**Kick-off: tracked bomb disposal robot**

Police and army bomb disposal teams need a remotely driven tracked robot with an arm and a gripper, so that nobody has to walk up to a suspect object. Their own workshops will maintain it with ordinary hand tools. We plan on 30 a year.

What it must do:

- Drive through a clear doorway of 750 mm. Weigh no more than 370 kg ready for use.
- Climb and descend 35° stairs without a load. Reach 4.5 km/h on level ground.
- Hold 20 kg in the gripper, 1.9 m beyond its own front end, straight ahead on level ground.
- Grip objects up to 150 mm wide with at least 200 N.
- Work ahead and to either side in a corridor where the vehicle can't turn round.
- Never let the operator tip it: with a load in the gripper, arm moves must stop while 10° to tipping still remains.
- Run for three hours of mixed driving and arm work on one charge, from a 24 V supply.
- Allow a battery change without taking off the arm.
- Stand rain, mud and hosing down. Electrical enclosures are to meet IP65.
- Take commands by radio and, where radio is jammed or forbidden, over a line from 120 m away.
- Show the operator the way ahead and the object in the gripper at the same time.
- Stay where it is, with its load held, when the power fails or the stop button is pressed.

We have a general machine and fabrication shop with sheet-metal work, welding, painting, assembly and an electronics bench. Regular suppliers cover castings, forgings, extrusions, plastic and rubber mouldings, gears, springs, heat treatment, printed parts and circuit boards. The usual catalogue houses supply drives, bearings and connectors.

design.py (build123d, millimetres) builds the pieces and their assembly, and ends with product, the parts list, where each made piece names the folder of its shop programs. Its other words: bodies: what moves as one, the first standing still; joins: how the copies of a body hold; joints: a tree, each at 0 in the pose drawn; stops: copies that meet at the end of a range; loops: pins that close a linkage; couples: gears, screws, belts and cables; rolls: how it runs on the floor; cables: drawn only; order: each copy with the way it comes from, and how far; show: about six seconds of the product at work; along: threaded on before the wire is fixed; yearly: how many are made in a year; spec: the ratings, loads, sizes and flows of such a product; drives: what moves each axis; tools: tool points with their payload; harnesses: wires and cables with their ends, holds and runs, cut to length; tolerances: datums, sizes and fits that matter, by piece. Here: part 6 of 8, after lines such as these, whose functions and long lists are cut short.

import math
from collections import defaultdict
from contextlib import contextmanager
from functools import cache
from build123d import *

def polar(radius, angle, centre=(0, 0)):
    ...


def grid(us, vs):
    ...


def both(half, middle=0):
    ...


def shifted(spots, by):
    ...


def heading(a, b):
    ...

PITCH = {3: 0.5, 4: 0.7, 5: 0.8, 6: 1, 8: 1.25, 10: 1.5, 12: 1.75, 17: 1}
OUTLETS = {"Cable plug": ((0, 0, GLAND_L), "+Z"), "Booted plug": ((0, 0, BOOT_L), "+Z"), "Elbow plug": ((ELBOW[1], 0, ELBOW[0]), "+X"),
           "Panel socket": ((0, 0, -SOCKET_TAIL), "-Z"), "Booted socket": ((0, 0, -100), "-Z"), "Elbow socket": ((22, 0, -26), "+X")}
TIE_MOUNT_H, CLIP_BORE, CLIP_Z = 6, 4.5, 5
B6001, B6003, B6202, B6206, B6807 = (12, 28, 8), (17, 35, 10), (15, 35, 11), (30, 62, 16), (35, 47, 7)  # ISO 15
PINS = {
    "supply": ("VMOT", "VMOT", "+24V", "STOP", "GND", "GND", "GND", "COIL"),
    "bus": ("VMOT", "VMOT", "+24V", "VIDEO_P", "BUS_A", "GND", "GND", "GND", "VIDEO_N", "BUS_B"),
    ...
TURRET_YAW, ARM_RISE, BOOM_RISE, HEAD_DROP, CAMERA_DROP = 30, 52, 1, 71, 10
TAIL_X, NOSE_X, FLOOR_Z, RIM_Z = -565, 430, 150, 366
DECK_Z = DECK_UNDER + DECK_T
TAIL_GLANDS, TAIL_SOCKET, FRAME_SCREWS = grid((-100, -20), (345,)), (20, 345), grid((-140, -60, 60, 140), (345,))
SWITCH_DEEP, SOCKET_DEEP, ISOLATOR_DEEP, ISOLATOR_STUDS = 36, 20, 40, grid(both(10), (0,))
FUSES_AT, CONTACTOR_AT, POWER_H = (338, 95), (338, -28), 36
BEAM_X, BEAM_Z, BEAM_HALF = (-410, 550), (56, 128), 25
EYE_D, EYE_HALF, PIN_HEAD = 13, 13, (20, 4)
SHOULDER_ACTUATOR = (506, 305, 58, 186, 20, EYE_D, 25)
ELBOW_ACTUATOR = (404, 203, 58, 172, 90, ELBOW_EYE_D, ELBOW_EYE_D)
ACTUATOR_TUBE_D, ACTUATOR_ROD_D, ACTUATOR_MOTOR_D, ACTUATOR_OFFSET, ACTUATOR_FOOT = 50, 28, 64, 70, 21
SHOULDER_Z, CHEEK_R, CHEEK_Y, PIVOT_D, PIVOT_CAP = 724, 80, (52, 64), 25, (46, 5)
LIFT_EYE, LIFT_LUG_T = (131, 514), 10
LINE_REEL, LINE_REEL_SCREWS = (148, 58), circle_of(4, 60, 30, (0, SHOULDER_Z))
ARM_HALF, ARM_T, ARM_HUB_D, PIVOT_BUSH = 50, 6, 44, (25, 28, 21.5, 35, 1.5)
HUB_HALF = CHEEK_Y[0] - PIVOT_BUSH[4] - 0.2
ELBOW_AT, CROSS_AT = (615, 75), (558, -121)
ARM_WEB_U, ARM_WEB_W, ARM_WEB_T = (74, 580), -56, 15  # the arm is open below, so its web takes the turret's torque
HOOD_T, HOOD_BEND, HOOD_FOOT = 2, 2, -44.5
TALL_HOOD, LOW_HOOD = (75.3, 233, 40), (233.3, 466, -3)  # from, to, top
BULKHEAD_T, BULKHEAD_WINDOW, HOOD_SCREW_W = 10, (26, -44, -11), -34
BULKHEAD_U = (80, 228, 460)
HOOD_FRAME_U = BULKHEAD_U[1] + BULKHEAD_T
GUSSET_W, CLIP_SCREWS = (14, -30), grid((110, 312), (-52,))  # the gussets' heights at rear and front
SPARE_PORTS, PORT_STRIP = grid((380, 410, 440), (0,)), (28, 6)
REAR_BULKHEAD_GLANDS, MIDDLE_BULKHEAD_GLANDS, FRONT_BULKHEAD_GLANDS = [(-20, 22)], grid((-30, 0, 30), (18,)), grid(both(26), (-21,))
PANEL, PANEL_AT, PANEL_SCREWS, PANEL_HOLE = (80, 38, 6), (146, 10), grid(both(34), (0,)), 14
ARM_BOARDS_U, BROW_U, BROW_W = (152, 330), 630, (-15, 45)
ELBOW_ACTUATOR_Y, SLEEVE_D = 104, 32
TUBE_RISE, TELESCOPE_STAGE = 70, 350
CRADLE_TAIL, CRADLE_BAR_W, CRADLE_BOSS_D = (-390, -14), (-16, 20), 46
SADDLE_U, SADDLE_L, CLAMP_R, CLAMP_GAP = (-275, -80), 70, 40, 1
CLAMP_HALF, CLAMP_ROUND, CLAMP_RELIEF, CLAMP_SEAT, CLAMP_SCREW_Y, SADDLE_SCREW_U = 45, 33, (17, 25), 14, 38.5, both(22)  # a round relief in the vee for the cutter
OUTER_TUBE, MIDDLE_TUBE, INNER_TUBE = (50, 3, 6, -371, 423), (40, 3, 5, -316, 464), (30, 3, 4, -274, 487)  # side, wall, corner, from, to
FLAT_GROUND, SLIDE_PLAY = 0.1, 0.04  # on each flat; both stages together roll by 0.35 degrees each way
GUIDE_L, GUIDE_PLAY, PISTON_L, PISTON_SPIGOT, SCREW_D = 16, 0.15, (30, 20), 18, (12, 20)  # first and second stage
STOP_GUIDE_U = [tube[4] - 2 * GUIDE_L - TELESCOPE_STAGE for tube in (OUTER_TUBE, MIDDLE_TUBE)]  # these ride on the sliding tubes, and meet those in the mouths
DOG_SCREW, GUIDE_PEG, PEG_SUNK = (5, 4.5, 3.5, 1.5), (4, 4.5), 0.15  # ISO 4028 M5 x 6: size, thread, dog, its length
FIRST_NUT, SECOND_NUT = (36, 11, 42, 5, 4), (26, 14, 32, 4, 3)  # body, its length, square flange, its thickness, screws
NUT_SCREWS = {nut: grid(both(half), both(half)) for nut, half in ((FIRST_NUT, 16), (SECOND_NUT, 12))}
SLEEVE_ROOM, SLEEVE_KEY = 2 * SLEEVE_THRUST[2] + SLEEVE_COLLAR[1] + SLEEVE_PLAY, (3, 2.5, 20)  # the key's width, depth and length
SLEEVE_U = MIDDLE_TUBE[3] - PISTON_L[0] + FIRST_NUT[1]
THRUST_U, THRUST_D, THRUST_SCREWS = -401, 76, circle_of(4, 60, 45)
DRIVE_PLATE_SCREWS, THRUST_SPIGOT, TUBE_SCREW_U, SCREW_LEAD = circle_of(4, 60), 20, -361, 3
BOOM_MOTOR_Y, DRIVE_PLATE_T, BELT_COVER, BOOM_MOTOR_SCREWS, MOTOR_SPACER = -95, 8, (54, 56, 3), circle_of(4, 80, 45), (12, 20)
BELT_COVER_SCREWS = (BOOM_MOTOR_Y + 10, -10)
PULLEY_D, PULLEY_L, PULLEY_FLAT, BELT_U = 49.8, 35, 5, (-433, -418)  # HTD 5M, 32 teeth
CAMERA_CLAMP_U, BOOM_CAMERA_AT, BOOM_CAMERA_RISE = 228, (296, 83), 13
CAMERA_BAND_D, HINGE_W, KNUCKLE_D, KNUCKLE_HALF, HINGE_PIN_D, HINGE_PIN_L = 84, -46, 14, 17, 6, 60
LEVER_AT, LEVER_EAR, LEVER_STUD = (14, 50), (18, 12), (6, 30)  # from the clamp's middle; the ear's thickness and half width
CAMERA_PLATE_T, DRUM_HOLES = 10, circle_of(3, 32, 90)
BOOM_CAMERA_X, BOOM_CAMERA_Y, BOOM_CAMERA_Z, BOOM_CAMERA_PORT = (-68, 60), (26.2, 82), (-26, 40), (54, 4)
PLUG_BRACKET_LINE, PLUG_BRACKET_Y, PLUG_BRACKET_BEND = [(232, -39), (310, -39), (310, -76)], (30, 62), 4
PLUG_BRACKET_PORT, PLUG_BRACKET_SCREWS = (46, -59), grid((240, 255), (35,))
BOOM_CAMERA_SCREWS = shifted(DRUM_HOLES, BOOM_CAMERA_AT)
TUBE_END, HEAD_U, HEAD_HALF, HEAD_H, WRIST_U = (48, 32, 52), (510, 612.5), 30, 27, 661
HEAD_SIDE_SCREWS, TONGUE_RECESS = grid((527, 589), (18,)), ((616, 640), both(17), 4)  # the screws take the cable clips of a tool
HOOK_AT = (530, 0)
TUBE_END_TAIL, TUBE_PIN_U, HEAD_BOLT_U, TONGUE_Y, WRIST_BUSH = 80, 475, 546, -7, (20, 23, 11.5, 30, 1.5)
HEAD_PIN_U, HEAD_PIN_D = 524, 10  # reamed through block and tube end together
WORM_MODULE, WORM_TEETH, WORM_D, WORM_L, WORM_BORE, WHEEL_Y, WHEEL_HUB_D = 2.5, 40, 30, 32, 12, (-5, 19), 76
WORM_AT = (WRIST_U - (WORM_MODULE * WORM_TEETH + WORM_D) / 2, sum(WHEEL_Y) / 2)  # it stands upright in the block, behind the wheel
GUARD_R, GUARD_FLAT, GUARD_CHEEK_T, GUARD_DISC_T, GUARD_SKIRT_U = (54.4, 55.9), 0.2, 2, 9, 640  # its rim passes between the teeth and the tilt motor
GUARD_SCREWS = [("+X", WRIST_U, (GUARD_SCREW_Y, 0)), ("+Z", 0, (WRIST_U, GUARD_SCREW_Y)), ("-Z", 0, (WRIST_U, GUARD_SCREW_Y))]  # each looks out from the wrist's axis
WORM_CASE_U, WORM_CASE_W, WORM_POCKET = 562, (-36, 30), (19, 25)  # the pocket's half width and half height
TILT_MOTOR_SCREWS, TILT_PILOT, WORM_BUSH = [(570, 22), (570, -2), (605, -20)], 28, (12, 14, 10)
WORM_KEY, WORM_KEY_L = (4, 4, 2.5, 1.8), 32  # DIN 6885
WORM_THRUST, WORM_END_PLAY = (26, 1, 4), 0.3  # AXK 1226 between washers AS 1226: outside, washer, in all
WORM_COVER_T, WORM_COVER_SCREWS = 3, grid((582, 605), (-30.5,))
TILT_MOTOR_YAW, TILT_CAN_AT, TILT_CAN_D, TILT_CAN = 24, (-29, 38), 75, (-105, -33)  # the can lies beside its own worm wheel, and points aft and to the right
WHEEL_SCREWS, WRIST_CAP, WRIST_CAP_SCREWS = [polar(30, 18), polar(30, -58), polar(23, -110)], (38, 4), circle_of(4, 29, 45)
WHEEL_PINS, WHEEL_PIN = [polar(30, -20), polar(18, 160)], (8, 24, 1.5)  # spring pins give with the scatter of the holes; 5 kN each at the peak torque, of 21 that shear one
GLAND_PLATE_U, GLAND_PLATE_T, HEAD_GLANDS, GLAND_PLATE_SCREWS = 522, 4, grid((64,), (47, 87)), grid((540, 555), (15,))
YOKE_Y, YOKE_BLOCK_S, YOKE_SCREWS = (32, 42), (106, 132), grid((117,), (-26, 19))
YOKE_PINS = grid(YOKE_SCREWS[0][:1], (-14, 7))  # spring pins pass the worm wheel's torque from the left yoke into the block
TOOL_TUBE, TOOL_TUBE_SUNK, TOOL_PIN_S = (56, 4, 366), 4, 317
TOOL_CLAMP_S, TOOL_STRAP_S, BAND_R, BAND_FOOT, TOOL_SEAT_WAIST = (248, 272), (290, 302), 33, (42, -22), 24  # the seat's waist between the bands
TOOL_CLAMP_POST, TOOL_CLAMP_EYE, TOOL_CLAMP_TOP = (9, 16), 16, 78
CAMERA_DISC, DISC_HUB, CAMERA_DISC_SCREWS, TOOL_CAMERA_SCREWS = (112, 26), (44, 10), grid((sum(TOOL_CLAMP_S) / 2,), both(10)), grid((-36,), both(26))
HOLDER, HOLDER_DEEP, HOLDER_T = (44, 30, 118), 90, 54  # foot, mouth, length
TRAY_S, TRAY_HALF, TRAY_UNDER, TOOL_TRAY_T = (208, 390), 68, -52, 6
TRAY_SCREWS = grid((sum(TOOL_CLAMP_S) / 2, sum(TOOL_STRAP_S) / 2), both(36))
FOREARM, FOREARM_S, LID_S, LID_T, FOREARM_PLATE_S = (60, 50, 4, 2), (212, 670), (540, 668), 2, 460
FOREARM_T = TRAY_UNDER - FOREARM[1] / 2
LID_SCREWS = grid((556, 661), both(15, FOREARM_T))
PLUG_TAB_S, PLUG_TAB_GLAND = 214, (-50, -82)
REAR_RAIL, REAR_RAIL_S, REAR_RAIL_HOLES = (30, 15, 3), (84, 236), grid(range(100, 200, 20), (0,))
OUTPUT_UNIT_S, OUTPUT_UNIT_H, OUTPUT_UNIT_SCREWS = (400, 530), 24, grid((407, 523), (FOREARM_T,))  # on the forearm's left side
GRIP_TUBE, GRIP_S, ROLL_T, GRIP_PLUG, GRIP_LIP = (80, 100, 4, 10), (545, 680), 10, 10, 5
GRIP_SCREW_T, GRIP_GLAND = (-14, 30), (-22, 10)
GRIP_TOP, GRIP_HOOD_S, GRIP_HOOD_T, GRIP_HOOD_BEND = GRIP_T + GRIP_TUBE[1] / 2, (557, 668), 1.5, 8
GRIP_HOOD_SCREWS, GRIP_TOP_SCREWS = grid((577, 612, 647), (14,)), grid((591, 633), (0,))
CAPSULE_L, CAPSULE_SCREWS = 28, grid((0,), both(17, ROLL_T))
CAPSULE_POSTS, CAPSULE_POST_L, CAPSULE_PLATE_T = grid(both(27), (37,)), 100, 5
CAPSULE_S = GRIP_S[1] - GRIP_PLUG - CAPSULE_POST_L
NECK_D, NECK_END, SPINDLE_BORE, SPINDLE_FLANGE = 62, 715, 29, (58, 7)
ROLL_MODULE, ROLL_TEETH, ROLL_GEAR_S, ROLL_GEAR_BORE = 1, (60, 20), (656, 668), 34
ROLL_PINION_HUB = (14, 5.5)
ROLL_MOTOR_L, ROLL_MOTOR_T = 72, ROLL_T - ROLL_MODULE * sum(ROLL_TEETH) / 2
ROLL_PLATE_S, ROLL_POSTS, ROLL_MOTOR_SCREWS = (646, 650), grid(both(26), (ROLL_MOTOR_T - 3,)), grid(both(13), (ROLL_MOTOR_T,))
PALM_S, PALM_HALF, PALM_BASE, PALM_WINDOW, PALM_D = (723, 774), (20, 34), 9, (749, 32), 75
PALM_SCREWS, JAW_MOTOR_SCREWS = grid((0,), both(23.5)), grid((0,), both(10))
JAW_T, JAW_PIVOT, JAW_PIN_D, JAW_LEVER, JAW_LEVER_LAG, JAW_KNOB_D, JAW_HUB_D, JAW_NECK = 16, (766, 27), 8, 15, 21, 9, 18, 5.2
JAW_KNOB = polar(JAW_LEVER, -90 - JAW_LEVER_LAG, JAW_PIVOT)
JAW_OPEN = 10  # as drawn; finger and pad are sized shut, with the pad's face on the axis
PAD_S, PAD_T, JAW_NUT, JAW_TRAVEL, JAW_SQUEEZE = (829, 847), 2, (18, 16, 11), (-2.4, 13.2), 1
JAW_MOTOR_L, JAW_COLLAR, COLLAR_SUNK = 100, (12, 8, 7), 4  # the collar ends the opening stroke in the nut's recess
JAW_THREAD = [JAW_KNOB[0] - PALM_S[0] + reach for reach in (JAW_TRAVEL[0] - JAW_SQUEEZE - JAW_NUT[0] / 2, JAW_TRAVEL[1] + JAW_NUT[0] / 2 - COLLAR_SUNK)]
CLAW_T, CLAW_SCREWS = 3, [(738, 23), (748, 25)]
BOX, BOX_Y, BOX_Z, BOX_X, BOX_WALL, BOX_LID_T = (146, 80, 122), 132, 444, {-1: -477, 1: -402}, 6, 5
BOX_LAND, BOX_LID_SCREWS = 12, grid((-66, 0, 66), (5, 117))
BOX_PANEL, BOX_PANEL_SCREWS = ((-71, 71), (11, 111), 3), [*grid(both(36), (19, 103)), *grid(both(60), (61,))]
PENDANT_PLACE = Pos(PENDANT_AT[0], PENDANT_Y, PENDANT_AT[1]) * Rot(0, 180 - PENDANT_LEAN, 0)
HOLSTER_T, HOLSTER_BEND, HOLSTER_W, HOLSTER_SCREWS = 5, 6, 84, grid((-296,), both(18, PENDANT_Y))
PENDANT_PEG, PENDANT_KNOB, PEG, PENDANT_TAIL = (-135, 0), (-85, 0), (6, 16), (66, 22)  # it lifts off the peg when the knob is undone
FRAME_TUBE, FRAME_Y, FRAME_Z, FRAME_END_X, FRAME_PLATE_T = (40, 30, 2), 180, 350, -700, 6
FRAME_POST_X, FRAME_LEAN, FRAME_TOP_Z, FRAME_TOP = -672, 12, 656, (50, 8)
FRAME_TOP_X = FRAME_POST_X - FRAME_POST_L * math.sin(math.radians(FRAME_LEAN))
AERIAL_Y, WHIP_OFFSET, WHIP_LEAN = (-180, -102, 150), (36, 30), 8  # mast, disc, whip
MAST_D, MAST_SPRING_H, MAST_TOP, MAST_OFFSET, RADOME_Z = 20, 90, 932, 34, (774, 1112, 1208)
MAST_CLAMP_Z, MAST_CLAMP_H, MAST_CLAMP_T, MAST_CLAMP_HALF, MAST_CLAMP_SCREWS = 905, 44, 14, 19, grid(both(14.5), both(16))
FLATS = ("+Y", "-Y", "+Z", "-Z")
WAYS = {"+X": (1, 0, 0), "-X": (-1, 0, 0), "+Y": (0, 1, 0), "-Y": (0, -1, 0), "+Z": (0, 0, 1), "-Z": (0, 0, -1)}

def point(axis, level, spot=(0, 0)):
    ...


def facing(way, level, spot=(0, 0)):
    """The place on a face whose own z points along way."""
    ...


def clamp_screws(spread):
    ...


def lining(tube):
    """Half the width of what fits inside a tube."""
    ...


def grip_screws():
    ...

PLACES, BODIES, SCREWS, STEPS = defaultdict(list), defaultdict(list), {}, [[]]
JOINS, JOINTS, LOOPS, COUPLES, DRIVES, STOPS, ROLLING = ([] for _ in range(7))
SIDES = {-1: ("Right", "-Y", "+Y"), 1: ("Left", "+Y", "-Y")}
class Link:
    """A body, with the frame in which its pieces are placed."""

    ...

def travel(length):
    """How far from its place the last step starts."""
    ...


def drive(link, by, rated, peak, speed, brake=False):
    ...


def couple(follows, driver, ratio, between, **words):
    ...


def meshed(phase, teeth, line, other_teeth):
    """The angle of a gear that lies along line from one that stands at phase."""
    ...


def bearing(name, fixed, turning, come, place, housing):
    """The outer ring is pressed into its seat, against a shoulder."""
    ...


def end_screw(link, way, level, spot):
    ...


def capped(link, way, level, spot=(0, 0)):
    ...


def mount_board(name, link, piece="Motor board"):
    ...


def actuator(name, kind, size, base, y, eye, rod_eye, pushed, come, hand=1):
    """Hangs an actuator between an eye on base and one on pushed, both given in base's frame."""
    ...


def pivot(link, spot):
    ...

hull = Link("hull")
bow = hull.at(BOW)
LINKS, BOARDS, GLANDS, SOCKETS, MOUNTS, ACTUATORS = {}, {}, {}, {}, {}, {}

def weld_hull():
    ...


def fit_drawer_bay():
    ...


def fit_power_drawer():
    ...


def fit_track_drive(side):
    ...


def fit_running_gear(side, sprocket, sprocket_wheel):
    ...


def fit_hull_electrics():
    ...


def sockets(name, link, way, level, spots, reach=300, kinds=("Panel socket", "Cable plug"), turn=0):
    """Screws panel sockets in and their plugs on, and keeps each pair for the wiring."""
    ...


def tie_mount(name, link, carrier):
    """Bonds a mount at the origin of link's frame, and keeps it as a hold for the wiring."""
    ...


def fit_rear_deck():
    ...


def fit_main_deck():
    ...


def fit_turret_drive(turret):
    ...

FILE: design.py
def fit_lower_arm(turret):
    arm = turret.joint("shoulder", "hinge", (0, 0, SHOULDER_Z), "-Y", (-35, 50)).at(Pos(0, 0, SHOULDER_Z) * Rot(0, -ARM_RISE, 0))
    with turret.aside("lower arm", "+Z"):
        web = arm.put("Arm web", None)
        walls = [arm.put("Arm side", out, Pos(0, side * (ARM_HALF - ARM_T / 2), 0), weld=web) for side, (_, out, _) in SIDES.items()]
        arm.put("Arm brow", "+X", weld=walls)
        bulkheads = [arm.put(f"{place} bulkhead", "+Z", Pos(u, 0, 0), weld=[web, *walls]) for place, u in zip(("Rear", "Middle", "Front"), BULKHEAD_U)]
        arm.put("Hood frame", "+Z", Pos(HOOD_FRAME_U, 0, 0), weld=[web, bulkheads[1]])
        for (side, (_, out, _)), wall in zip(SIDES.items(), walls):
            arm.put("Arm gusset", "+Z", Pos(0, side * (ARM_HALF - 1.5 * ARM_T), 0), weld=[web, wall, *bulkheads[:2]])
            arm.screws("Button", 4, 6, out, side * ARM_HALF, CLIP_SCREWS)
        hubs = arm.fit("Arm hub", "+Y", -HUB_HALF, [(0, 0), ELBOW_AT], weld=walls)
        for hub, at in zip(hubs, ((0, 0), ELBOW_AT)):
            for side, (_, out, _) in SIDES.items():
                arm.fit("Bush 25", out, side * HUB_HALF, [at], press=hub)
        for name, u, piece in zip(("arm 1", "arm 2"), ARM_BOARDS_U, ("Motor board", "Light motor board")):
            mount_board(name, arm.at(Pos(u, 0, ARM_WEB_W)), piece)
        sockets("arm rear", arm, "-X", BULKHEAD_U[0] - BULKHEAD_T / 2, REAR_BULKHEAD_GLANDS, 10)
        sockets("arm front", arm, "+X", BULKHEAD_U[2] + BULKHEAD_T / 2, FRONT_BULKHEAD_GLANDS[:1], 60)
        outlet = arm.add("Coil socket", facing("+X", BULKHEAD_U[2] + BULKHEAD_T / 2, FRONT_BULKHEAD_GLANDS[1]))
        STEPS[-1][-1] = {"put": [*STEPS[-1][-1]["put"], outlet], "path": [arm.way((12, 0, 0)), arm.way((0, 0, 250))]}
        tie_mount("nose", arm.at(facing("+Y", ARM_T - ARM_HALF, (610, -34)) * Rot(0, 0, 40)), walls[0])
    pivot(turret, (0, SHOULDER_Z))
    cross = polar(math.hypot(*CROSS_AT), heading((0, 0), CROSS_AT) + ARM_RISE, (0, SHOULDER_Z))
    # Its end switches are set at 508 and 792, short of the arm's web.
    drive(arm, actuator("shoulder", "Shoulder", SHOULDER_ACTUATOR, turret, 0, LIFT_EYE, cross, arm, "+X"), 1280, 1280, 2.2, True)  # as drawn; 1480 at full reach, where 1060 is asked, and 570 upright
    turret.put("Eye pin", "-Y", facing("+Y", -BEAM_HALF, LIFT_EYE))
    end_screw(turret, "+Y", BEAM_HALF, LIFT_EYE)
    arm.put("Inner sleeve", "-Z", *(facing(back, side * (ARM_HALF - ARM_T), CROSS_AT) for side, (_, _, back) in SIDES.items()))
    arm.fit("Cross shaft", "+Y", 0, [CROSS_AT])
    for side, (_, out, _) in SIDES.items():
        arm.fit("Outer sleeve", out, side * ARM_HALF, [CROSS_AT])
    turret.fit("Line reel", "-Y", -CHEEK_Y[1], [(0, SHOULDER_Z)])
    turret.screws("Cap", 5, 75, "-Y", -CHEEK_Y[1] - LINE_REEL[1] - 8, LINE_REEL_SCREWS)
    return arm


def dog_screws(link, tube, u):
    """Four in a tube's walls, whose points hold what lines it."""
    for way in FLATS:
        link.fit("Dog point screw", way, sum(WAYS[way]) * lining(tube), [(u, 0)])


def stop_guide(piece, link, carrier, u, outer):
    """Slides a guide onto a tube, and pegs it through all four walls."""
    rider = link.put(piece, "+X", Pos(u, 0, 0))
    travel(500)
    for way in FLATS:
        link.fit("Guide peg", way, sum(WAYS[way]) * (lining(outer) - PEG_SUNK - GUIDE_PEG[1]), [(u + GUIDE_L / 2, 0)], press=[rider, carrier])


def flange_nut(piece, link, nut, u):
    copy = link.put(piece, "-X", Pos(u, 0, 0))
    link.screws("Countersunk", nut[4], 2 * nut[3] + 2, "-X", u - nut[3], NUT_SCREWS[nut])
    return copy


def thrust_bearing(name, fixed, turning, come, place):
    fixed.step(come, fixed.add(f"{name} washer", place), turning.add(f"{name} cage", place * Pos(0, 0, WORM_THRUST[1])))


def build_telescope(boom):
    on_edge = Rot(45, 0, 0)
    inner = boom.joint("telescope", "slide", (0, 0, 0), "+X", (0, 2 * TELESCOPE_STAGE))
    middle = boom.joint("middle tube", "slide", (0, 0, 0), "+X", (0, TELESCOPE_STAGE))
    screw, motor = (boom.joint(name, "hinge", (THRUST_U, y, 0), "+X") for name, y in (("telescope screw", 0), ("telescope motor", BOOM_MOTOR_Y)))
    hollow = middle.joint("telescope sleeve", "hinge", (SLEEVE_U, 0, 0), "+X")
    tube = boom.put("Outer tube", None, on_edge)
    boom.put("Large guide", "+X", Pos(OUTER_TUBE[4] - GUIDE_L, 0, 0) * on_edge)
    dog_screws(boom.at(on_edge), OUTER_TUBE, OUTER_TUBE[4] - GUIDE_L / 2)
    with boom.aside("sliding tubes", "-X"):
        stage = middle.put("Middle tube", None, on_edge)
        stop_guide("Large guide", middle.at(on_edge), stage, STOP_GUIDE_U[0], OUTER_TUBE)
        middle.put("Small guide", "+X", Pos(MIDDLE_TUBE[4] - GUIDE_L, 0, 0) * on_edge)
        with boom.aside("inner tube", "-X"):
            core = inner.put("Inner tube", None, on_edge)
            stop_guide("Small guide", inner.at(on_edge), core, STOP_GUIDE_U[1], MIDDLE_TUBE)
            inner.put("Inner piston", "-X", Pos(INNER_TUBE[3], 0, 0) * on_edge)
            dog_screws(inner.at(on_edge), INNER_TUBE, INNER_TUBE[3] + PISTON_SPIGOT / 2)
            second_nut = flange_nut("Telescope nut", inner.at(on_edge), SECOND_NUT, INNER_TUBE[3] - PISTON_L[1])
        travel(950)
        with boom.aside("middle piston", "-X"):
            middle.put("Middle piston", None, Pos(MIDDLE_TUBE[3], 0, 0) * on_edge)
            thrust_bearing("Sleeve bearing", middle, hollow, "-X", facing("-X", SLEEVE_U + SLEEVE_ROOM))
            sleeve = hollow.put("Telescope sleeve", "-X", facing("+X", SLEEVE_U))
            travel(500)
            thrust_bearing("Sleeve bearing", middle, hollow, "-X", facing("+X", SLEEVE_U))
            first_nut = flange_nut("First stage nut", middle.at(on_edge), FIRST_NUT, MIDDLE_TUBE[3] - PISTON_L[0])
        travel(500)
        for way in FLATS:
            middle.at(on_edge).screws("Countersunk", 4, 8, way, sum(WAYS[way]) * (MIDDLE_TUBE[0] / 2 - FLAT_GROUND), [(MIDDLE_TUBE[3] + PISTON_SPIGOT / 2, 0)])
    travel(950)
    dog_screws(middle.at(on_edge), MIDDLE_TUBE, MIDDLE_TUBE[4] - GUIDE_L / 2)
    end = inner.fit("Tube end", "+X", 0)
    inner.at(on_edge).fit("Dowel 8x30", "+Y", -INNER_TUBE[0] / 2, [(TUBE_PIN_U, 0)], press=[core, end])
    with boom.aside("telescope drive", "-X"):
        housing = boom.put("Thrust housing", None, on_edge)
        spindle = screw.step("-X", screw.add("Telescope screw", facing("+X", 0)), travel=500)[0]
        for k in (1, 0):
            bearing("6001", boom, screw, "-X", facing("+X", THRUST_U + k * B6001[2]), housing)
        back, motor_at = THRUST_U - DRIVE_PLATE_T, (BOOM_MOTOR_Y, 0)
        boom.put("Drive plate", "-X")
        boom.screws("Cap", 5, 20, "-X", back, DRIVE_PLATE_SCREWS)
        boom.fit("Spacer 20", "+X", THRUST_U, shifted(BOOM_MOTOR_SCREWS, motor_at))
        unit = boom.step("+X", boom.add("Telescope motor", facing("+X", THRUST_U + MOTOR_SPACER[1], motor_at)), motor.add("Telescope motor shaft", facing("+X", 0, motor_at)))
        boom.screws("Cap", 6, 40, "-X", back, shifted(BOOM_MOTOR_SCREWS, motor_at))
        pulleys = []
        for link, at in ((motor, motor_at), (screw, (0, 0))):
            pulleys.append(link.put("Pulley", "-X", facing("+X", 0, at)))
            end_screw(link, "-X", THRUST_U - PULLEY_L, at)
        belt = boom.step(None, boom.add("Toothed belt"), in_place="wound")[0]  # an endless belt, walked on with the motor slid in, then tensioned in the slots
    travel(500)
    for way in FLATS:
        boom.at(on_edge).screws("Button", 5, 10, way, sum(WAYS[way]) * OUTER_TUBE[0] / 2, [(TUBE_SCREW_U, 0)])
    boom.put("Belt cover", "-X")
    for way in ("+Z", "-Z"):
        boom.screws("Button", 4, 10, way, sum(WAYS[way]) * BELT_COVER[0], grid((THRUST_U - DRIVE_PLATE_T / 2,), BELT_COVER_SCREWS))
    couple(hollow, inner, -180 / SCREW_LEAD, [sleeve, second_nut], unit=True)
    couple(screw, hollow, 1, [spindle, sleeve], unit=True)
    couple(middle, screw, -SCREW_LEAD / 360, [first_nut, spindle], unit=True)
    COUPLES.append({"follows": motor.name, "drive": screw.name, "between": pulleys, "belt": belt})
    drive(inner, unit, 950, 1500, 25)  # its screws lock themselves
    return inner, tube


def fit_boom(arm):
    cradle = arm.joint("boom pitch", "hinge", point("Y", 0, ELBOW_AT), "-Y", (-35, 43)).at(Pos(*point("Y", 0, ELBOW_AT)) * Rot(0, ARM_RISE - BOOM_RISE, 0))
    boom = cradle.at(Pos(0, 0, TUBE_RISE))
    with cradle.aside("cradle", "+Z"):
        saddles = boom.put("Saddle", None, *(Pos(u, 0, 0) for u in SADDLE_U))
        for side, (_, out, _) in SIDES.items():
            cradle.put("Cradle bar", out, Pos(0, side * sum(CHEEK_Y) / 2, 0), weld=saddles)
    pivot(cradle, (0, 0))
    cradle.fit("Cross shaft", "+Y", 0, [CRADLE_TAIL])
    tail = polar(math.hypot(*CRADLE_TAIL), heading((0, 0), CRADLE_TAIL) + BOOM_RISE - ARM_RISE, ELBOW_AT)
    for side, (hand, out, _) in SIDES.items():
        cradle.fit("Tail sleeve", out, side * CHEEK_Y[1], [CRADLE_TAIL])
        unit = actuator(f"{hand.lower()} elbow", "Elbow", ELBOW_ACTUATOR, arm, side * ELBOW_ACTUATOR_Y, CROSS_AT, tail, cradle, out)
        for link, at in ((arm, CROSS_AT), (cradle, CRADLE_TAIL)):
            capped(link, out, side * (ELBOW_ACTUATOR_Y + EYE_HALF + 0.3), at)
    # Their end switches are set at 407 and 584, short of the linkage's dead centre at 594.
    drive(cradle, unit, 720, 720, 2.3, True)  # both actuators at their shortest lever; their current is limited to 900 N m at the longer ones, which spares the tubes
    with boom.aside("telescope", "+Z"):
        inner, tube = build_telescope(boom)
    JOINS.extend([saddle, tube, "clamp"] for saddle in saddles)
    boom.put("Saddle cap", "+Z", *(Pos(u, 0, 0) for u in SADDLE_U), clamp=tube)
    boom.screws("Cap", 5, 25, "+Z", CLAMP_SEAT, clamp_screws([u + along for u in SADDLE_U for along in SADDLE_SCREW_U]))
    tie_mount("tube", boom.at(Rot(45, 0, 0) * facing("+Y", OUTER_TUBE[0] / 2, (10, 0))), tube)
    boom.fit("Knob", "+Z", CLAMP_R + 2.9, [(SADDLE_U[0], 0)])
    fit_boom_camera(boom, tube)
    return boom, inner


def fit_boom_camera(boom, tube):
    band, (tab, under) = boom.at(Pos(CAMERA_CLAMP_U, 0, 0)), PLUG_BRACKET_LINE[1]
    inlet = facing("-X", tab, PLUG_BRACKET_PORT) * Rot(0, 0, -90)
    with boom.aside("camera bracket", "+Y"):
        saddle = band.put("Camera saddle", None, clamp=tube)
        boom.put("Camera plate", "+Z", Pos(0, CLAMP_GAP + CAMERA_PLATE_T / 2, 0), weld=saddle)
    band.put("Camera clamp", "-Y", clamp=tube)
    band.fit("Dowel 6x60", "+X", -HINGE_PIN_L / 2, [(0, HINGE_W)], press=saddle)
    travel(100)
    band.fit("Clamp lever", "-Y", -LEVER_EAR[0], [LEVER_AT])
    with boom.aside("plug bracket", "-Z"):
        boom.put("Plug bracket", None)
        elbow = boom.put("Elbow socket", "+X", inlet)
    boom.screws("Button", 4, 10, "-Z", under, PLUG_BRACKET_SCREWS)
    drum = boom.at(Pos(*point("Y", CLAMP_GAP + CAMERA_PLATE_T, BOOM_CAMERA_AT)))
    camera = drum.joint("boom camera tilt", "hinge", (0, 0, 0), "-Y", (-65, 5)).at(Rot(0, -BOOM_CAMERA_RISE, 0))
    unit = drum.step("+Y", drum.add("Camera drum"), camera.add("Boom camera"))
    boom.screws("Button", 5, 20, "-Y", CLAMP_GAP, BOOM_CAMERA_SCREWS)
    SOCKETS["boom camera"] = [(unit[1], camera.fit("Cable plug", "-X", BOOM_CAMERA_X[0], [BOOM_CAMERA_PORT]))]
    travel(40)
    SOCKETS["boom camera"].append((elbow, boom.put("Booted plug", "-X", inlet)))
    travel(40)
    drive(camera, unit, 2, 3, 20)


def build_gripper(fore):
    axis, front = (0, ROLL_T), GRIP_S[1] - GRIP_PLUG
    roll = fore.joint("gripper roll", "hinge", point("X", NECK_END, axis), "+X")
    hand, motor = roll.at(Pos(0, *axis)), fore.joint("roll motor", "hinge", (front, 0, ROLL_MOTOR_T), "+X")
    nut = hand.joint("jaws", "slide", (JAW_KNOB[0], 0, 0), "+X", JAW_TRAVEL)
    screw = hand.joint("jaw screw", "hinge", (JAW_KNOB[0], 0, 0), "+X")
    neck = fore.put("Wrist neck", None)
    races = [bearing("6807", fore, roll, "-X", facing("+X", front, axis), neck), bearing("6807", fore, roll, "+X", facing("-X", NECK_END, axis), neck)]
    fore.put("Bush 12", "-X", facing("+X", front, (0, ROLL_MOTOR_T)), press=neck)
    spindle = hand.fit("Spindle", "+X", 0, press=races)
    gear = hand.put("Roll gear", "-X", facing("+X", ROLL_GEAR_S[0]), press=spindle)
    fore.fit("Spacer 20", "-X", front, ROLL_POSTS)
    with fore.aside("roll motor", "-X"):
        at = (0, ROLL_MOTOR_T)
        on_motor = motor.at(facing("+X", ROLL_GEAR_S[0], at) * Rot(0, 0, meshed(0, ROLL_TEETH[0], -90, ROLL_TEETH[1])))
        fore.put("Roll plate", None)
        unit = fore.step("-X", fore.add("Roll motor", facing("+X", ROLL_PLATE_S[0], at)), on_motor.add("Roll motor shaft"))
        fore.screws("Cap", 3, 8, "+X", ROLL_PLATE_S[1], ROLL_MOTOR_SCREWS)
        pinion = on_motor.put("Roll pinion", "+Z")
        on_motor.fit("Dowel 3x14", "+Y", -ROLL_PINION_HUB[0] / 2, [(0, -ROLL_PINION_HUB[1] / 2)], press=[pinion, unit[1]])
    fore.screws("Cap", 5, 30, "-X", ROLL_PLATE_S[0], ROLL_POSTS)
    couple(motor, roll, -ROLL_TEETH[0] / ROLL_TEETH[1], [pinion, gear])
    drive(roll, unit, 22, 30, 60, True)
    with hand.aside("palm", "+X"):
        palm = hand.put("Palm", None)
        unit = hand.step("-X", hand.add("Jaw motor", facing("+X", PALM_S[0])), screw.add("Jaw screw", facing("+X", PALM_S[0])))
        hand.screws("Cap", 3, 12, "+X", PALM_S[0] + PALM_BASE, JAW_MOTOR_SCREWS)
    hand.screws("Cap", 5, 16, "+X", PALM_S[0] + PALM_BASE, PALM_SCREWS)
    runner = nut.put("Jaw nut", "+X", Pos(JAW_KNOB[0], 0, 0))
    tip = screw.at(facing("+X", PALM_S[0] + JAW_THREAD[1]))
    collar = tip.put("Jaw collar", "+Z")
    tip.fit("Dowel 3x12", "+Y", -JAW_COLLAR[0] / 2, [(0, JAW_COLLAR[2] / 2)], press=[collar, unit[1]])
    STOPS.append({"joint": nut.name, "at": JAW_TRAVEL[1], "between": [runner, collar]})
    hand.put("Claw", "-Y")
    hand.screws("Button", 4, 10, "-Y", -PALM_HALF[0] - CLAW_T, CLAW_SCREWS)
    for name, turn in (("upper jaw", 0), ("lower jaw", 180)):
        side = hand.at(Rot(turn, 0, 0))
        jaw = side.joint(name, "hinge", point("Y", 0, JAW_PIVOT), "-Y")
        with side.aside(name, "+Z"):
            finger = jaw.put("Jaw", None)
            jaw.put("Jaw pad", "-Z", Pos(*point("Y", 0, JAW_PIVOT)) * Rot(0, -JAW_OPEN, 0), glue=finger)
        side.fit("Dowel 8x40", "+Y", -PALM_HALF[0], [JAW_PIVOT], press=palm)
        LOOPS.append({"between": [nut.name, jaw.name], "type": "slot", "at": side.spot(*point("Y", 0, JAW_KNOB)), "axis": side.way("+Y"), "along": side.way("+Z")})
    couple(screw, nut, -360 / PITCH[8], [unit[1], runner])
    drive(nut, unit, 2600, 2600, 1.5)
    fore.fit("Standoff M4", "-X", front, CAPSULE_POSTS)
    with fore.aside("wrist slip ring", "-X"):
        fore.put("Capsule plate", None)
        fore.step("+X", fore.add("Wrist slip ring", facing("+X", CAPSULE_S, axis)), hand.add("Wrist slip ring rotor", facing("+X", CAPSULE_S)))
        fore.screws("Cap", 3, 8, "+X", CAPSULE_S + 3, CAPSULE_SCREWS)
    fore.screws("Cap", 4, 12, "-X", CAPSULE_S - CAPSULE_PLATE_T, CAPSULE_POSTS)

def fit_head(head):
    wrist = (WRIST_U, 0)
    fore = head.joint("head tilt", "hinge", point("Y", 0, wrist), "-Y", (HEAD_DROP - 90, HEAD_DROP + 90)).at(Pos(WRIST_U, 0, 0) * Rot(0, HEAD_DROP, 0))
    shaft = head.joint("worm", "hinge", (*WORM_AT, 0), "+Z")
    block = head.put("Head block", "+X")
    head.screws("Cap", 8, 55, "-Y", -HEAD_HALF, [(HEAD_BOLT_U, 0)])
    head.fit("Dowel 10x60", "+Y", -HEAD_HALF, [(HEAD_PIN_U, 0)], press=[block, "Tube end-1"])
    head.screws("Button", 5, 8, "-Y", -HEAD_HALF, HEAD_SIDE_SCREWS)
    head.fit("Line hook", "-Z", -HEAD_H, [HOOK_AT])
    travel(40)
    head.put("Bush 12", "-Z", Pos(*WORM_AT, WORM_CASE_W[0]), press=block)
    head.fit("Bush 20", "+Y", TONGUE_Y, [wrist], press=block)
    head.fit("Bush 20", "-Y", -HEAD_HALF, [wrist], press=block)
    on_worm = shaft.at(Pos(*WORM_AT) * Rot(0, 0, -(90 + HEAD_DROP) * WORM_TEETH))
    thrust_bearing("Thrust bearing", head, shaft, "+Y", facing("+Z", -WORM_POCKET[1], WORM_AT))
    worm = head.step("+Y", on_worm.add("Worm"))[0]
    with head.aside("tilt motor", "+Z"):
        unit = head.step(None, head.add("Tilt motor", Pos(*WORM_AT, WORM_CASE_W[1]) * Rot(0, 0, TILT_MOTOR_YAW)), on_worm.add("Tilt motor shaft"))
        thrust_bearing("Thrust bearing", head, shaft, "-Z", facing("-Z", WORM_POCKET[1], WORM_AT))
        on_worm.put("Key 4x4", "+X", Pos(WORM_BORE / 2 - WORM_KEY[2], 0, 0))
    head.screws("Cap", 6, 80, "-Z", WORM_CASE_W[0], TILT_MOTOR_SCREWS)
    head.put("Worm cover", "+Y")
    head.screws("Countersunk", 4, 10, "+Y", HEAD_HALF + WORM_COVER_T, WORM_COVER_SCREWS)
    head.put("Gland plate", "+Y")
    head.screws("Cap", 5, 10, "+Y", HEAD_HALF + GLAND_PLATE_T, GLAND_PLATE_SCREWS)
    sockets("head", head, "-X", GLAND_PLATE_U, HEAD_GLANDS, 40, ("Panel socket", "Booted plug"))
    wheel = head.step("+X", fore.add("Worm wheel", facing("+Y", 0)))[0]
    head.put("Wheel guard", "+Y")
    for way, middle, spot in GUARD_SCREWS:
        head.screws("Button", 4, 8, way, middle + sum(WAYS[way]) * (GUARD_R[1] - GUARD_FLAT), [spot])
    with fore.aside("yoke", "+X"):
        bridge = fore.put("Yoke block", None)
        tube = fore.fit("Tool tube", "+X", YOKE_BLOCK_S[1] - TOOL_TUBE_SUNK, weld=bridge)
        for side, (hand, out, _) in SIDES.items():
            fore.put(f"{hand} yoke", out, Pos(0, side * sum(YOKE_Y) / 2, 0))
            fore.screws("Button", 8, 20, out, side * YOKE_Y[1], YOKE_SCREWS)
        fore.fit("Spring pin 8x24", "+Y", YOKE_Y[1] - WHEEL_PIN[1], YOKE_PINS, press=[bridge, "Left yoke-1"])
    fore.fit("Wrist pin", "-Y", -YOKE_Y[1])
    fore.screws("Cap", 3, 12, "-Y", -YOKE_Y[1] - WRIST_CAP[1], WRIST_CAP_SCREWS)
    fore.screws("Cap", 8, 25, "+Y", YOKE_Y[1], WHEEL_SCREWS)
    fore.fit("Spring pin 8x24", "+Y", YOKE_Y[1] - WHEEL_PIN[1], WHEEL_PINS, press=[wheel, "Left yoke-1"])
    couple(shaft, fore, WORM_TEETH, [worm, wheel])
    drive(fore, unit, 220, 240, 4.5, True)  # at a worm efficiency of only 25%
    with fore.aside("tool clamp", "+X"):
        top = fore.at(Pos(sum(TOOL_CLAMP_S) / 2, 0, TOOL_CLAMP_TOP))
        fore.put("Tool clamp", None, clamp=tube)
        top.put("Camera disc", "+Z")
        fore.screws("Cap", 5, 30, "+Z", TOOL_CLAMP_TOP + CAMERA_DISC[1] - 6, CAMERA_DISC_SCREWS)
        top.fit("Tool camera", "+Z", CAMERA_DISC[1])
        top.screws("Cap", 5, 25, "-Z", DISC_HUB[1], TOOL_CAMERA_SCREWS)
        fore.fit("Tool holder", "-X", TOOL_CLAMP_S[0], [(0, HOLDER_T)])
        fore.screws("Cap", 8, 40, "+X", TOOL_CLAMP_S[1], [(0, HOLDER_T)])
    fore.put("Tool strap", "+X", clamp=tube)
    with fore.aside("forearm", "-Z"):
        beam = fore.put("Forearm", None)
        tray = fore.put("Tool tray", "+Z", weld=beam)
        fore.put("Gland tab", "-Z", weld=tray)
        fore.put("Tool seat", "+Z", weld=tray, clamp=tube)
        fore.put("Rear rail", "-X", facing("+Y", FOREARM[2] - FOREARM[0] / 2, (0, TRAY_UNDER - FOREARM[2] - REAR_RAIL[0] / 2)), weld=beam)
        fore.put("Forearm end", "+X", weld=beam)
        fore.put("Grip housing", "+Z", weld=beam)
    fore.screws("Cap", 6, 35, "-Z", TRAY_UNDER + TOOL_TRAY_T, TRAY_SCREWS)
    tab = facing("-X", PLUG_TAB_S, PLUG_TAB_GLAND)
    SOCKETS["forearm"] = [(fore.put("Booted socket", "+X", tab), fore.put("Booted plug", "-X", tab))]
    travel(40)
    tie_mount("forearm", fore.at(facing("+Y", FOREARM[0] / 2, (FOREARM_S[0] + 14, FOREARM_T))), beam)
    fore.put("Tool output unit", "+Y")
    fore.screws("Cap", 4, 12, "+Y", FOREARM[0] / 2 + 8, OUTPUT_UNIT_SCREWS)
    fore.put("Forearm lid", "-Y")
    fore.fit("Data plate", "-Y", -FOREARM[0] / 2, [(FOREARM_PLATE_S, FOREARM_T)], glue=beam)
    fore.screws("Button", 4, 6, "-Y", -FOREARM[0] / 2 - LID_T, LID_SCREWS)
    with fore.aside("gripper", "+X"):
        build_gripper(fore)
    with fore.aside("gripper back", "-X"):
        fore.put("Grip back", None)
        gland = fore.fit("Low gland", "-X", GRIP_S[0] - GRIP_LIP, [GRIP_GLAND])
        GLANDS["gripper"] = [{"by": gland, "at": fore.spot(GRIP_S[0] - GRIP_LIP - 4, *GRIP_GLAND), "along": fore.way("-X")}]
    travel(100)
    fore.put("Grip hood", "+Z")
    fore.screws("Button", 4, 6, "+Z", GRIP_TOP + GRIP_HOOD_T, GRIP_TOP_SCREWS)
    for side, (_, out, _) in SIDES.items():
        fore.screws("Button", 4, 10, out, side * GRIP_TUBE[0] / 2, grip_screws())
        fore.screws("Button", 5, 8, out, side * (GRIP_TUBE[0] / 2 + GRIP_HOOD_T), GRIP_HOOD_SCREWS)
    return fore


def fit_rear_frame():
    top_z = FRAME_TOP_Z + FRAME_TOP[1]
    with hull.aside("rear frame", "-X"):
        plate = hull.put("Frame plate", None)
        arms = hull.put("Frame arm", "-X", *(Pos(0, y, FRAME_Z) for y in both(FRAME_Y)), weld=plate)
        hull.put("Frame bar", "-X", Pos(FRAME_END_X + FRAME_TUBE[1] / 2 + 4, 0, FRAME_Z) * Rot(0, 0, 90), weld=arms)
        posts = [hull.put("Frame post", "+Z", Pos(FRAME_POST_X, y, FRAME_Z + FRAME_TUBE[0] / 2) * Rot(0, -90 - FRAME_LEAN, 0), weld=arm) for y, arm in zip(both(FRAME_Y), arms)]
        hull.put("Tether eye", "-Z", Pos(FRAME_POST_X, -FRAME_Y, FRAME_Z - FRAME_TUBE[0] / 2), weld=arms[0])
        hull.fit("Frame top", "+Z", FRAME_TOP_Z, [(FRAME_TOP_X, 0)], weld=posts)
    hull.screws("Cap", 8, 25, "-X", TAIL_X - FRAME_PLATE_T, FRAME_SCREWS)
    travel(60)
    tie_mount("post", hull.at(Pos(FRAME_POST_X, -FRAME_Y, FRAME_Z + FRAME_TUBE[0] / 2) * Rot(0, -90 - FRAME_LEAN, 0) * Pos(45, 0, FRAME_TUBE[0] / 2)), posts[0])
    tie_mount("tether", hull.at(Pos(FRAME_TOP_X, -138, top_z)), "Frame top-1")
    clip = hull.at(Pos(FRAME_TOP_X, 40, top_z))
    MOUNTS["hand"] = {"by": clip.put("Lead clip", "+Z", glue="Frame top-1"), "at": clip.spot(0, 0, CLIP_Z), "along": clip.way("+X")}


def fit_aerials():
    for piece, y in zip(("Mast spring", "Disc aerial", "Whip aerial"), AERIAL_Y):
        hull.fit(piece, "+Z", FRAME_TOP_Z + FRAME_TOP[1], [(FRAME_TOP_X, y)])
    aerial = hull.at(Pos(FRAME_TOP_X + MAST_OFFSET, AERIAL_Y[0]))
    clamp = aerial.at(Pos(0, 0, MAST_CLAMP_Z))
    with hull.aside("mast", "+Z"):
        mast = hull.put("Mast", None, Pos(FRAME_TOP_X, AERIAL_Y[0]))
        clamp.put("Mast saddle", "+X", weld=mast, clamp="Radome tube-1")
    aerial.step("+X", aerial.add("Radome tube"), aerial.add("Radome", glue="Radome tube-1"))
    clamp.put("Mast clamp", "+X", clamp="Radome tube-1")
    clamp.screws("Cap", 4, 25, "+X", MAST_CLAMP_T, MAST_CLAMP_SCREWS)


def fit_hoods(arm):
    with arm.aside("low hood", "+Z"):
        low = arm.put("Low hood", None)
        arm.fit("Port strip", "+Z", LOW_HOOD[2], weld=low)
        arm.fit("Blanking cap", "+Z", LOW_HOOD[2] + PORT_STRIP[1], SPARE_PORTS)
    sockets("arm middle", arm, "+X", BULKHEAD_U[1] + BULKHEAD_T / 2, MIDDLE_BULKHEAD_GLANDS, 60)
    tie_mount("hood", arm.at(Pos(320, 0, LOW_HOOD[2])), low)
    with arm.aside("tall hood", "+Z"):
        arm.put("Tall hood", None)
        for side, (_, out, back) in SIDES.items():
            arm.fit("Socket panel", out, side * ARM_HALF, [PANEL_AT])
            arm.screws("Button", 4, 8, back, side * (ARM_HALF - HOOD_T), shifted(PANEL_SCREWS, PANEL_AT))
            travel(40)
    for side, (_, out, _) in SIDES.items():
        arm.screws("Button", 4, 10, out, side * ARM_HALF, grid((*BULKHEAD_U, HOOD_FRAME_U), (HOOD_SCREW_W,)))
        travel(12)


def fit_covers():
    for side in SIDES:
        LINKS[f"box {side}"].put("Box O-ring", "+Y", Pos(0, BOX[1], 0))
        LINKS[f"box {side}"].put("Box lid", "+Y")
        LINKS[f"box {side}"].screws("Button", 4, 12, "+Y", BOX[1] + BOX_LID_T, BOX_LID_SCREWS)
        LINKS[f"box {side}"].put("Box panel", "+Y", Pos(0, BOX[1] + BOX_LID_T, 0))
        LINKS[f"box {side}"].screws("Button", 5, 8, "+Y", BOX[1] + BOX_LID_T + BOX_PANEL[2], BOX_PANEL_SCREWS)
    with hull.aside("holster", "+Z"):
        holster, rest = hull.put("Holster", None), hull.at(PENDANT_PLACE)
        rest.fit("Dowel 6x16", "+Z", -HOLSTER_T, [PENDANT_PEG], press=holster)
    hull.screws("Cap", 5, 12, "+Z", DECK_Z + HOLSTER_T, HOLSTER_SCREWS)
    rest.put("Hand controller", "+Z")
    travel(30)
    rest.step(None, rest.add("Knob", facing("-Z", -HOLSTER_T, PENDANT_KNOB)), path=[rest.way((0, 0, -15)), [0, 85, 0], [0, 0, 400]])


weld_hull()
fit_drawer_bay()
for track_side in SIDES:
    fit_running_gear(track_side, *fit_track_drive(track_side))
fit_hull_electrics()
fit_rear_frame()
fit_rear_deck()
fit_aerials()
turret = fit_main_deck()
arm = fit_lower_arm(turret)
fit_turret_drive(turret)
fit_hoods(arm)
boom, head = fit_boom(arm)
fore = fit_head(head)
fit_covers()
fit_power_drawer()


# ======== Wiring
# Free lengths of each harness, from each end or hold to the next.
FREE_LENGTHS = {
    "Battery link": (150,),
    "Battery plus": (77,),
    "Battery minus": (190,),
    "Key switch link": (42,),
    "Right vent hose": (125,),
    "Left vent hose": (125,),
    "Charging lead": (90, 215),
    "Drawer return": (235, 292, 88),
    "Drawer loom": (95, 160, 260, 105, 292, 88, 90),
    "Control feed": (265, 80, 100),
    "Traction command": (310,),
    "Hull bus": (120,),
    "Radio lead": (135,),
    "Stop lead": (200,),
    "Speaker lead": (140,),
    "Slip ring feed": (335, 110),
    "Hand controller tails": (170,),
    "Hand controller lead": (975, 375),
    "Reel motor tails": (115,),
    "Mast tails": (140,),
    "Right motor leads": (105, 100, 105, 135),
    "Right shift tails": (625, 52, 75),
    "Right shift lead": (95,),
    "Right deck tails": (270,),
    "Right box bus": (130,),
    "Right box tails": (140,),
    "Right camera head": (90, 100, 80),
    "Left motor leads": (105, 100, 105, 135),
    "Left shift tails": (380, 52, 75),
    "Left shift lead": (95,),
    "Left deck tails": (175,),
    "Left box bus": (170,),
    "Left box tails": (140,),
    "Left camera head": (130, 140, 120),
    "Turret feed": (33, 155, 135),
    "Pedestal tails": (135, 260),
    "Arm bus": (395,),
    "Arm tails": (65,),
    "Shoulder tails": (75,),
    "Shoulder lead": (525,),
    "Turret drive tails": (75,),
    "Turret drive lead": (145, 75, 245),
    "Line reel tails": (75,),
    "Line reel lead": (160,),
    "Panel tails": (110,),
    "Panel lead": (340,),
    "Arm link": (95,),
    "Panel link": (90,),
    "Elbow tails": (135, 105),
    "Elbow leads": (47, 455, 415),
    "Telescope tails": (100,),
    "Telescope lead": (605,),
    "Boom camera tails": (95, 90),
    "Head tails": (180, 155, 130, 100),
    "Tool feed": (115,),
    "Tether lead": (140, 815, 350, 340),
    "Aerial leads": (205, 190, 175, 200, 370, 205, 250),
    "Reel motor lead": (135,),
    "Mast lead": (370,),
    "Right lamp lead": (335,),
    "Right camera lead": (100,),
    "Left lamp lead": (335,),
    "Left camera lead": (100,),
    "Boom camera lead": (605, 405, 245),
    "Camera drum lead": (212,),
    "Head loom": (110, 1260),
    "Wrist lead": (170, 475),
    "Forearm loom": (355, 275, 75, 70),
    "Tool lead": (400, 150),
    "Jaw motor leads": (24,),
}
HARNESSES = []
HEAVY, HEAVY_AMPS, PHASE_AMPS, BUS_AMPS = "25 mm2 silicone", 110, 50, 16
DOCK_CORES = [("VMOT", 1, "AWG16 PTFE red", BUS_AMPS / 2), ("VMOT", 2, "AWG16 PTFE red", BUS_AMPS / 2), ("+24V", 3, "AWG16 PTFE orange", 5.5),
              ("STOP", 4, "AWG20 PTFE violet", 0.3), ("COIL", 8, "AWG20 PTFE grey", 0.3)]
COIL_D, COIL_TURNS, COIL_LEAD_D = 48, 38, 7
HANGING = [(166, -35, -280), (176, -32, -410), (226, -8, -528), (296, 25, -548), (356, 53, -490), (380, 70, -370), (388, 76, -190), (392, 76, -40)]  # the loom's loop under the boom


def on(copy):
    """The frame of one copy."""
    piece, _, number = copy.rpartition("-")
    return Link(copy, PLACES[piece][int(number) - 1])


def end(copy, by, at, out, row=None, **words):
    frame = on(copy)
    return {"on": copy, "by": by, "at": frame.spot(*at), "out": frame.way(out), "row": frame.way(row or ("+X" if out[1] == "Y" else "+Y")), **words}


def lead(copy, at, out):
    return end(copy, "mould", at, out)


def stud(copy, spot, out, level=POWER_H):
    return end(copy, "ring M6", (*spot, level), out, "+Z" if level > 0 else "-Z")


def key_terminal(side):
    return end("Key switch-1", "spade 4.8", (5 * side, 0, -SWITCH_DEEP), "-Z")


def port(board, number):
    return {"board": BOARDS[board], "ref": f"J{number}", "fitted_in_place": True, "keyed": "a numbered sleeve and the lead's length"}


def tie(copy, link, at, along):
    return {"tie": copy, "at": link.spot(*at), "along": link.way(along)}


def fork(link, at, along):
    return {"at": link.spot(*at), "along": link.way(along)}


def led(link, *spots):
    return [link.spot(*spot) for spot in spots]


def sleeved(*via, cover="sleeve"):
    return {"via": via, "cover": cover}


def armoured(*via, bore=5):
    return sleeved(*via, cover=f"conduit {bore}")


def plug(copy, by, at, out):
    """A housing that goes on after its lead is threaded."""
    return end(copy, by, at, out, fitted_in_place=True)


def behind(pair):
    """The sealed back of a panel socket."""
    return lead(pair[0], *OUTLETS[pair[0].rpartition("-")[0]])


def before(pair, ways, **words):
    """The plug on a socket."""
    outlet = OUTLETS[pair[1].rpartition("-")[0]]
    return {**end(pair[1], f"M17 {ways}", *outlet, drawn=pair[1], keyed="its insert's keyway and a numbered sleeve", **words), "on": pair[0]}


def harness(name, after, ends, holds, runs, wires=(), cables=()):
    lengths, laid = iter(FREE_LENGTHS.get(name, ())), []
    for run in (r if isinstance(r, dict) else {"via": r} for r in runs):
        *stops, last = run["via"]
        laid.append({**run, "via": [item for stop in stops for item in ((stop, next(lengths, 0)) if isinstance(stop, str) else (stop,))] + [last]})
    HARNESSES.append({"name": name, **({"after": after} if after else {}), "ends": ends, "holds": holds, "runs": laid,
                      "wires": [w for w in wires if isinstance(w, list)], "cables": [*cables, *(w for w in wires if isinstance(w, dict))]})


def wired(a, b, *cores, first=1):
    """Each core is its net, its pin at a, its wire and its amps; the pins at b count up from first."""
    return [[net, f"{a}.{pin}", f"{b}.{k}", wire, amps] for k, (net, pin, wire, amps) in enumerate(cores, first)]


def pair(a, b, nets, pins, far_pins=None):
    """A screened twisted pair; its screen is crimped in with the ground at the board's end, and passes each circular plug by its shell."""
    return {"kind": "2x0.14 screened twisted pair, black PTFE robot cable", "d": 2.2, "from": a, "to": b,
            "cores": [[net, str(near), str(far), colour, 0.05] for net, near, far, colour in zip(nets, pins, far_pins or pins, ("white", "blue"))]}


def onward(cores, a, b, less=0):
    """The same cores beyond a panel socket; their pins at b are the socket's, less so many."""
    out = []
    for core in cores:
        if isinstance(core, dict):
            out.append({**core, "from": a, "to": b, "cores": [[net, pin, str(int(pin) - less), *rest] for net, _, pin, *rest in core["cores"]]})
        else:
            net, _, far, wire, amps = core
            pin = int(far.rpartition(".")[2])
            out.append([net.rpartition(">")[2], f"{a}.{pin}", f"{b}.{pin - less}", wire, amps])
    return out


def plugged(name, after, board, socket, unit, cores, inside, outside, ties=None, holds=None):
    """Tails from a board to a panel socket, and the lead that plugs into it."""
    ways = sum(len(core["cores"]) if isinstance(core, dict) else 1 for core in cores)
    harness(f"{name} tails", after, {"a": board, "b": behind(socket)}, ties or {}, inside, cores)
    harness(f"{name} lead", None, {"a": before(socket, ways), "b": unit}, holds or {}, [outside], onward(cores, "a", "b"))


def bus_wires(amps, feed="+24V"):
    """Those that leave the control board start on its fused feed."""
    kinds = {"VMOT": (16, "red", amps / 2), "GND": (16, "black", amps / 2 + 1), "+24V": (20, "orange", 2.5)}
    cores = [(f"{feed}>{net}" if net == "+24V" != feed else net, pin, *kinds[net]) for pin, net in enumerate(PINS["bus"][:7], 1) if net in kinds]
    return [*([net, f"a.{pin}", f"b.{pin}", f"AWG{size} PTFE {colour}", load] for net, pin, size, colour, load in cores),
            pair("a", "b", ("VIDEO_P", "VIDEO_N"), (4, 9)), pair("a", "b", ("BUS_A", "BUS_B"), (5, 10))]


def tool_wires(a, b):
    return [*wired(a, b, ("VTOOL", 1, "AWG22 PTFE black", 0.5), ("GND", 2, "AWG22 PTFE black", 0.5)), pair(a, b, ("BUS_A", "BUS_B"), (3, 4))]


def motor_wires(a, b, bridge, gauge, amps, first=1, sheath="PTFE"):
    """Cores that leave a housing are black and numbered."""
    return wired(a, b, *((f"M{bridge}{pole}", pin, f"AWG{gauge} {sheath} black", amps) for pole, pin in (("A", 4), ("B", 6))), first=first)


def sensor_wires(a, b, bridge, first=3):
    return wired(a, b, *((net.format(bridge), pin, "AWG26 PTFE black", 0.02) for pin, net in enumerate(PINS["motor"][:3], 1)), first=first)


def servo_wires(a, b, bridge, gauge, amps, sheath="PTFE", first=1):
    return motor_wires(a, b, bridge, gauge, amps, first, sheath) + sensor_wires(a, b, bridge, first + 2)


def panel_wires(a, b):
    return wired(a, b, ("VTOOL", 1, "AWG20 PTFE black", 1), ("GND", 2, "AWG20 PTFE black", 1))


def camera_wires(a, b, wire="AWG22 PTFE black", first=1):
    supply = wired(a, b, *((net, pin, wire, amps) for pin, (net, amps) in enumerate(zip(PINS["camera"], (1.2, 0.3, 0.9)), 1)), first=first)
    return [*supply, pair(a, b, ("CAM_P", "CAM_N"), (4, 5), (first + 3, first + 4))]


def actuator_lead(name, by="mould"):
    copy, size = ACTUATORS[name]
    return end(copy, by, (*polar(ACTUATOR_OFFSET, size[4] - 90), size[3]), "+Z")
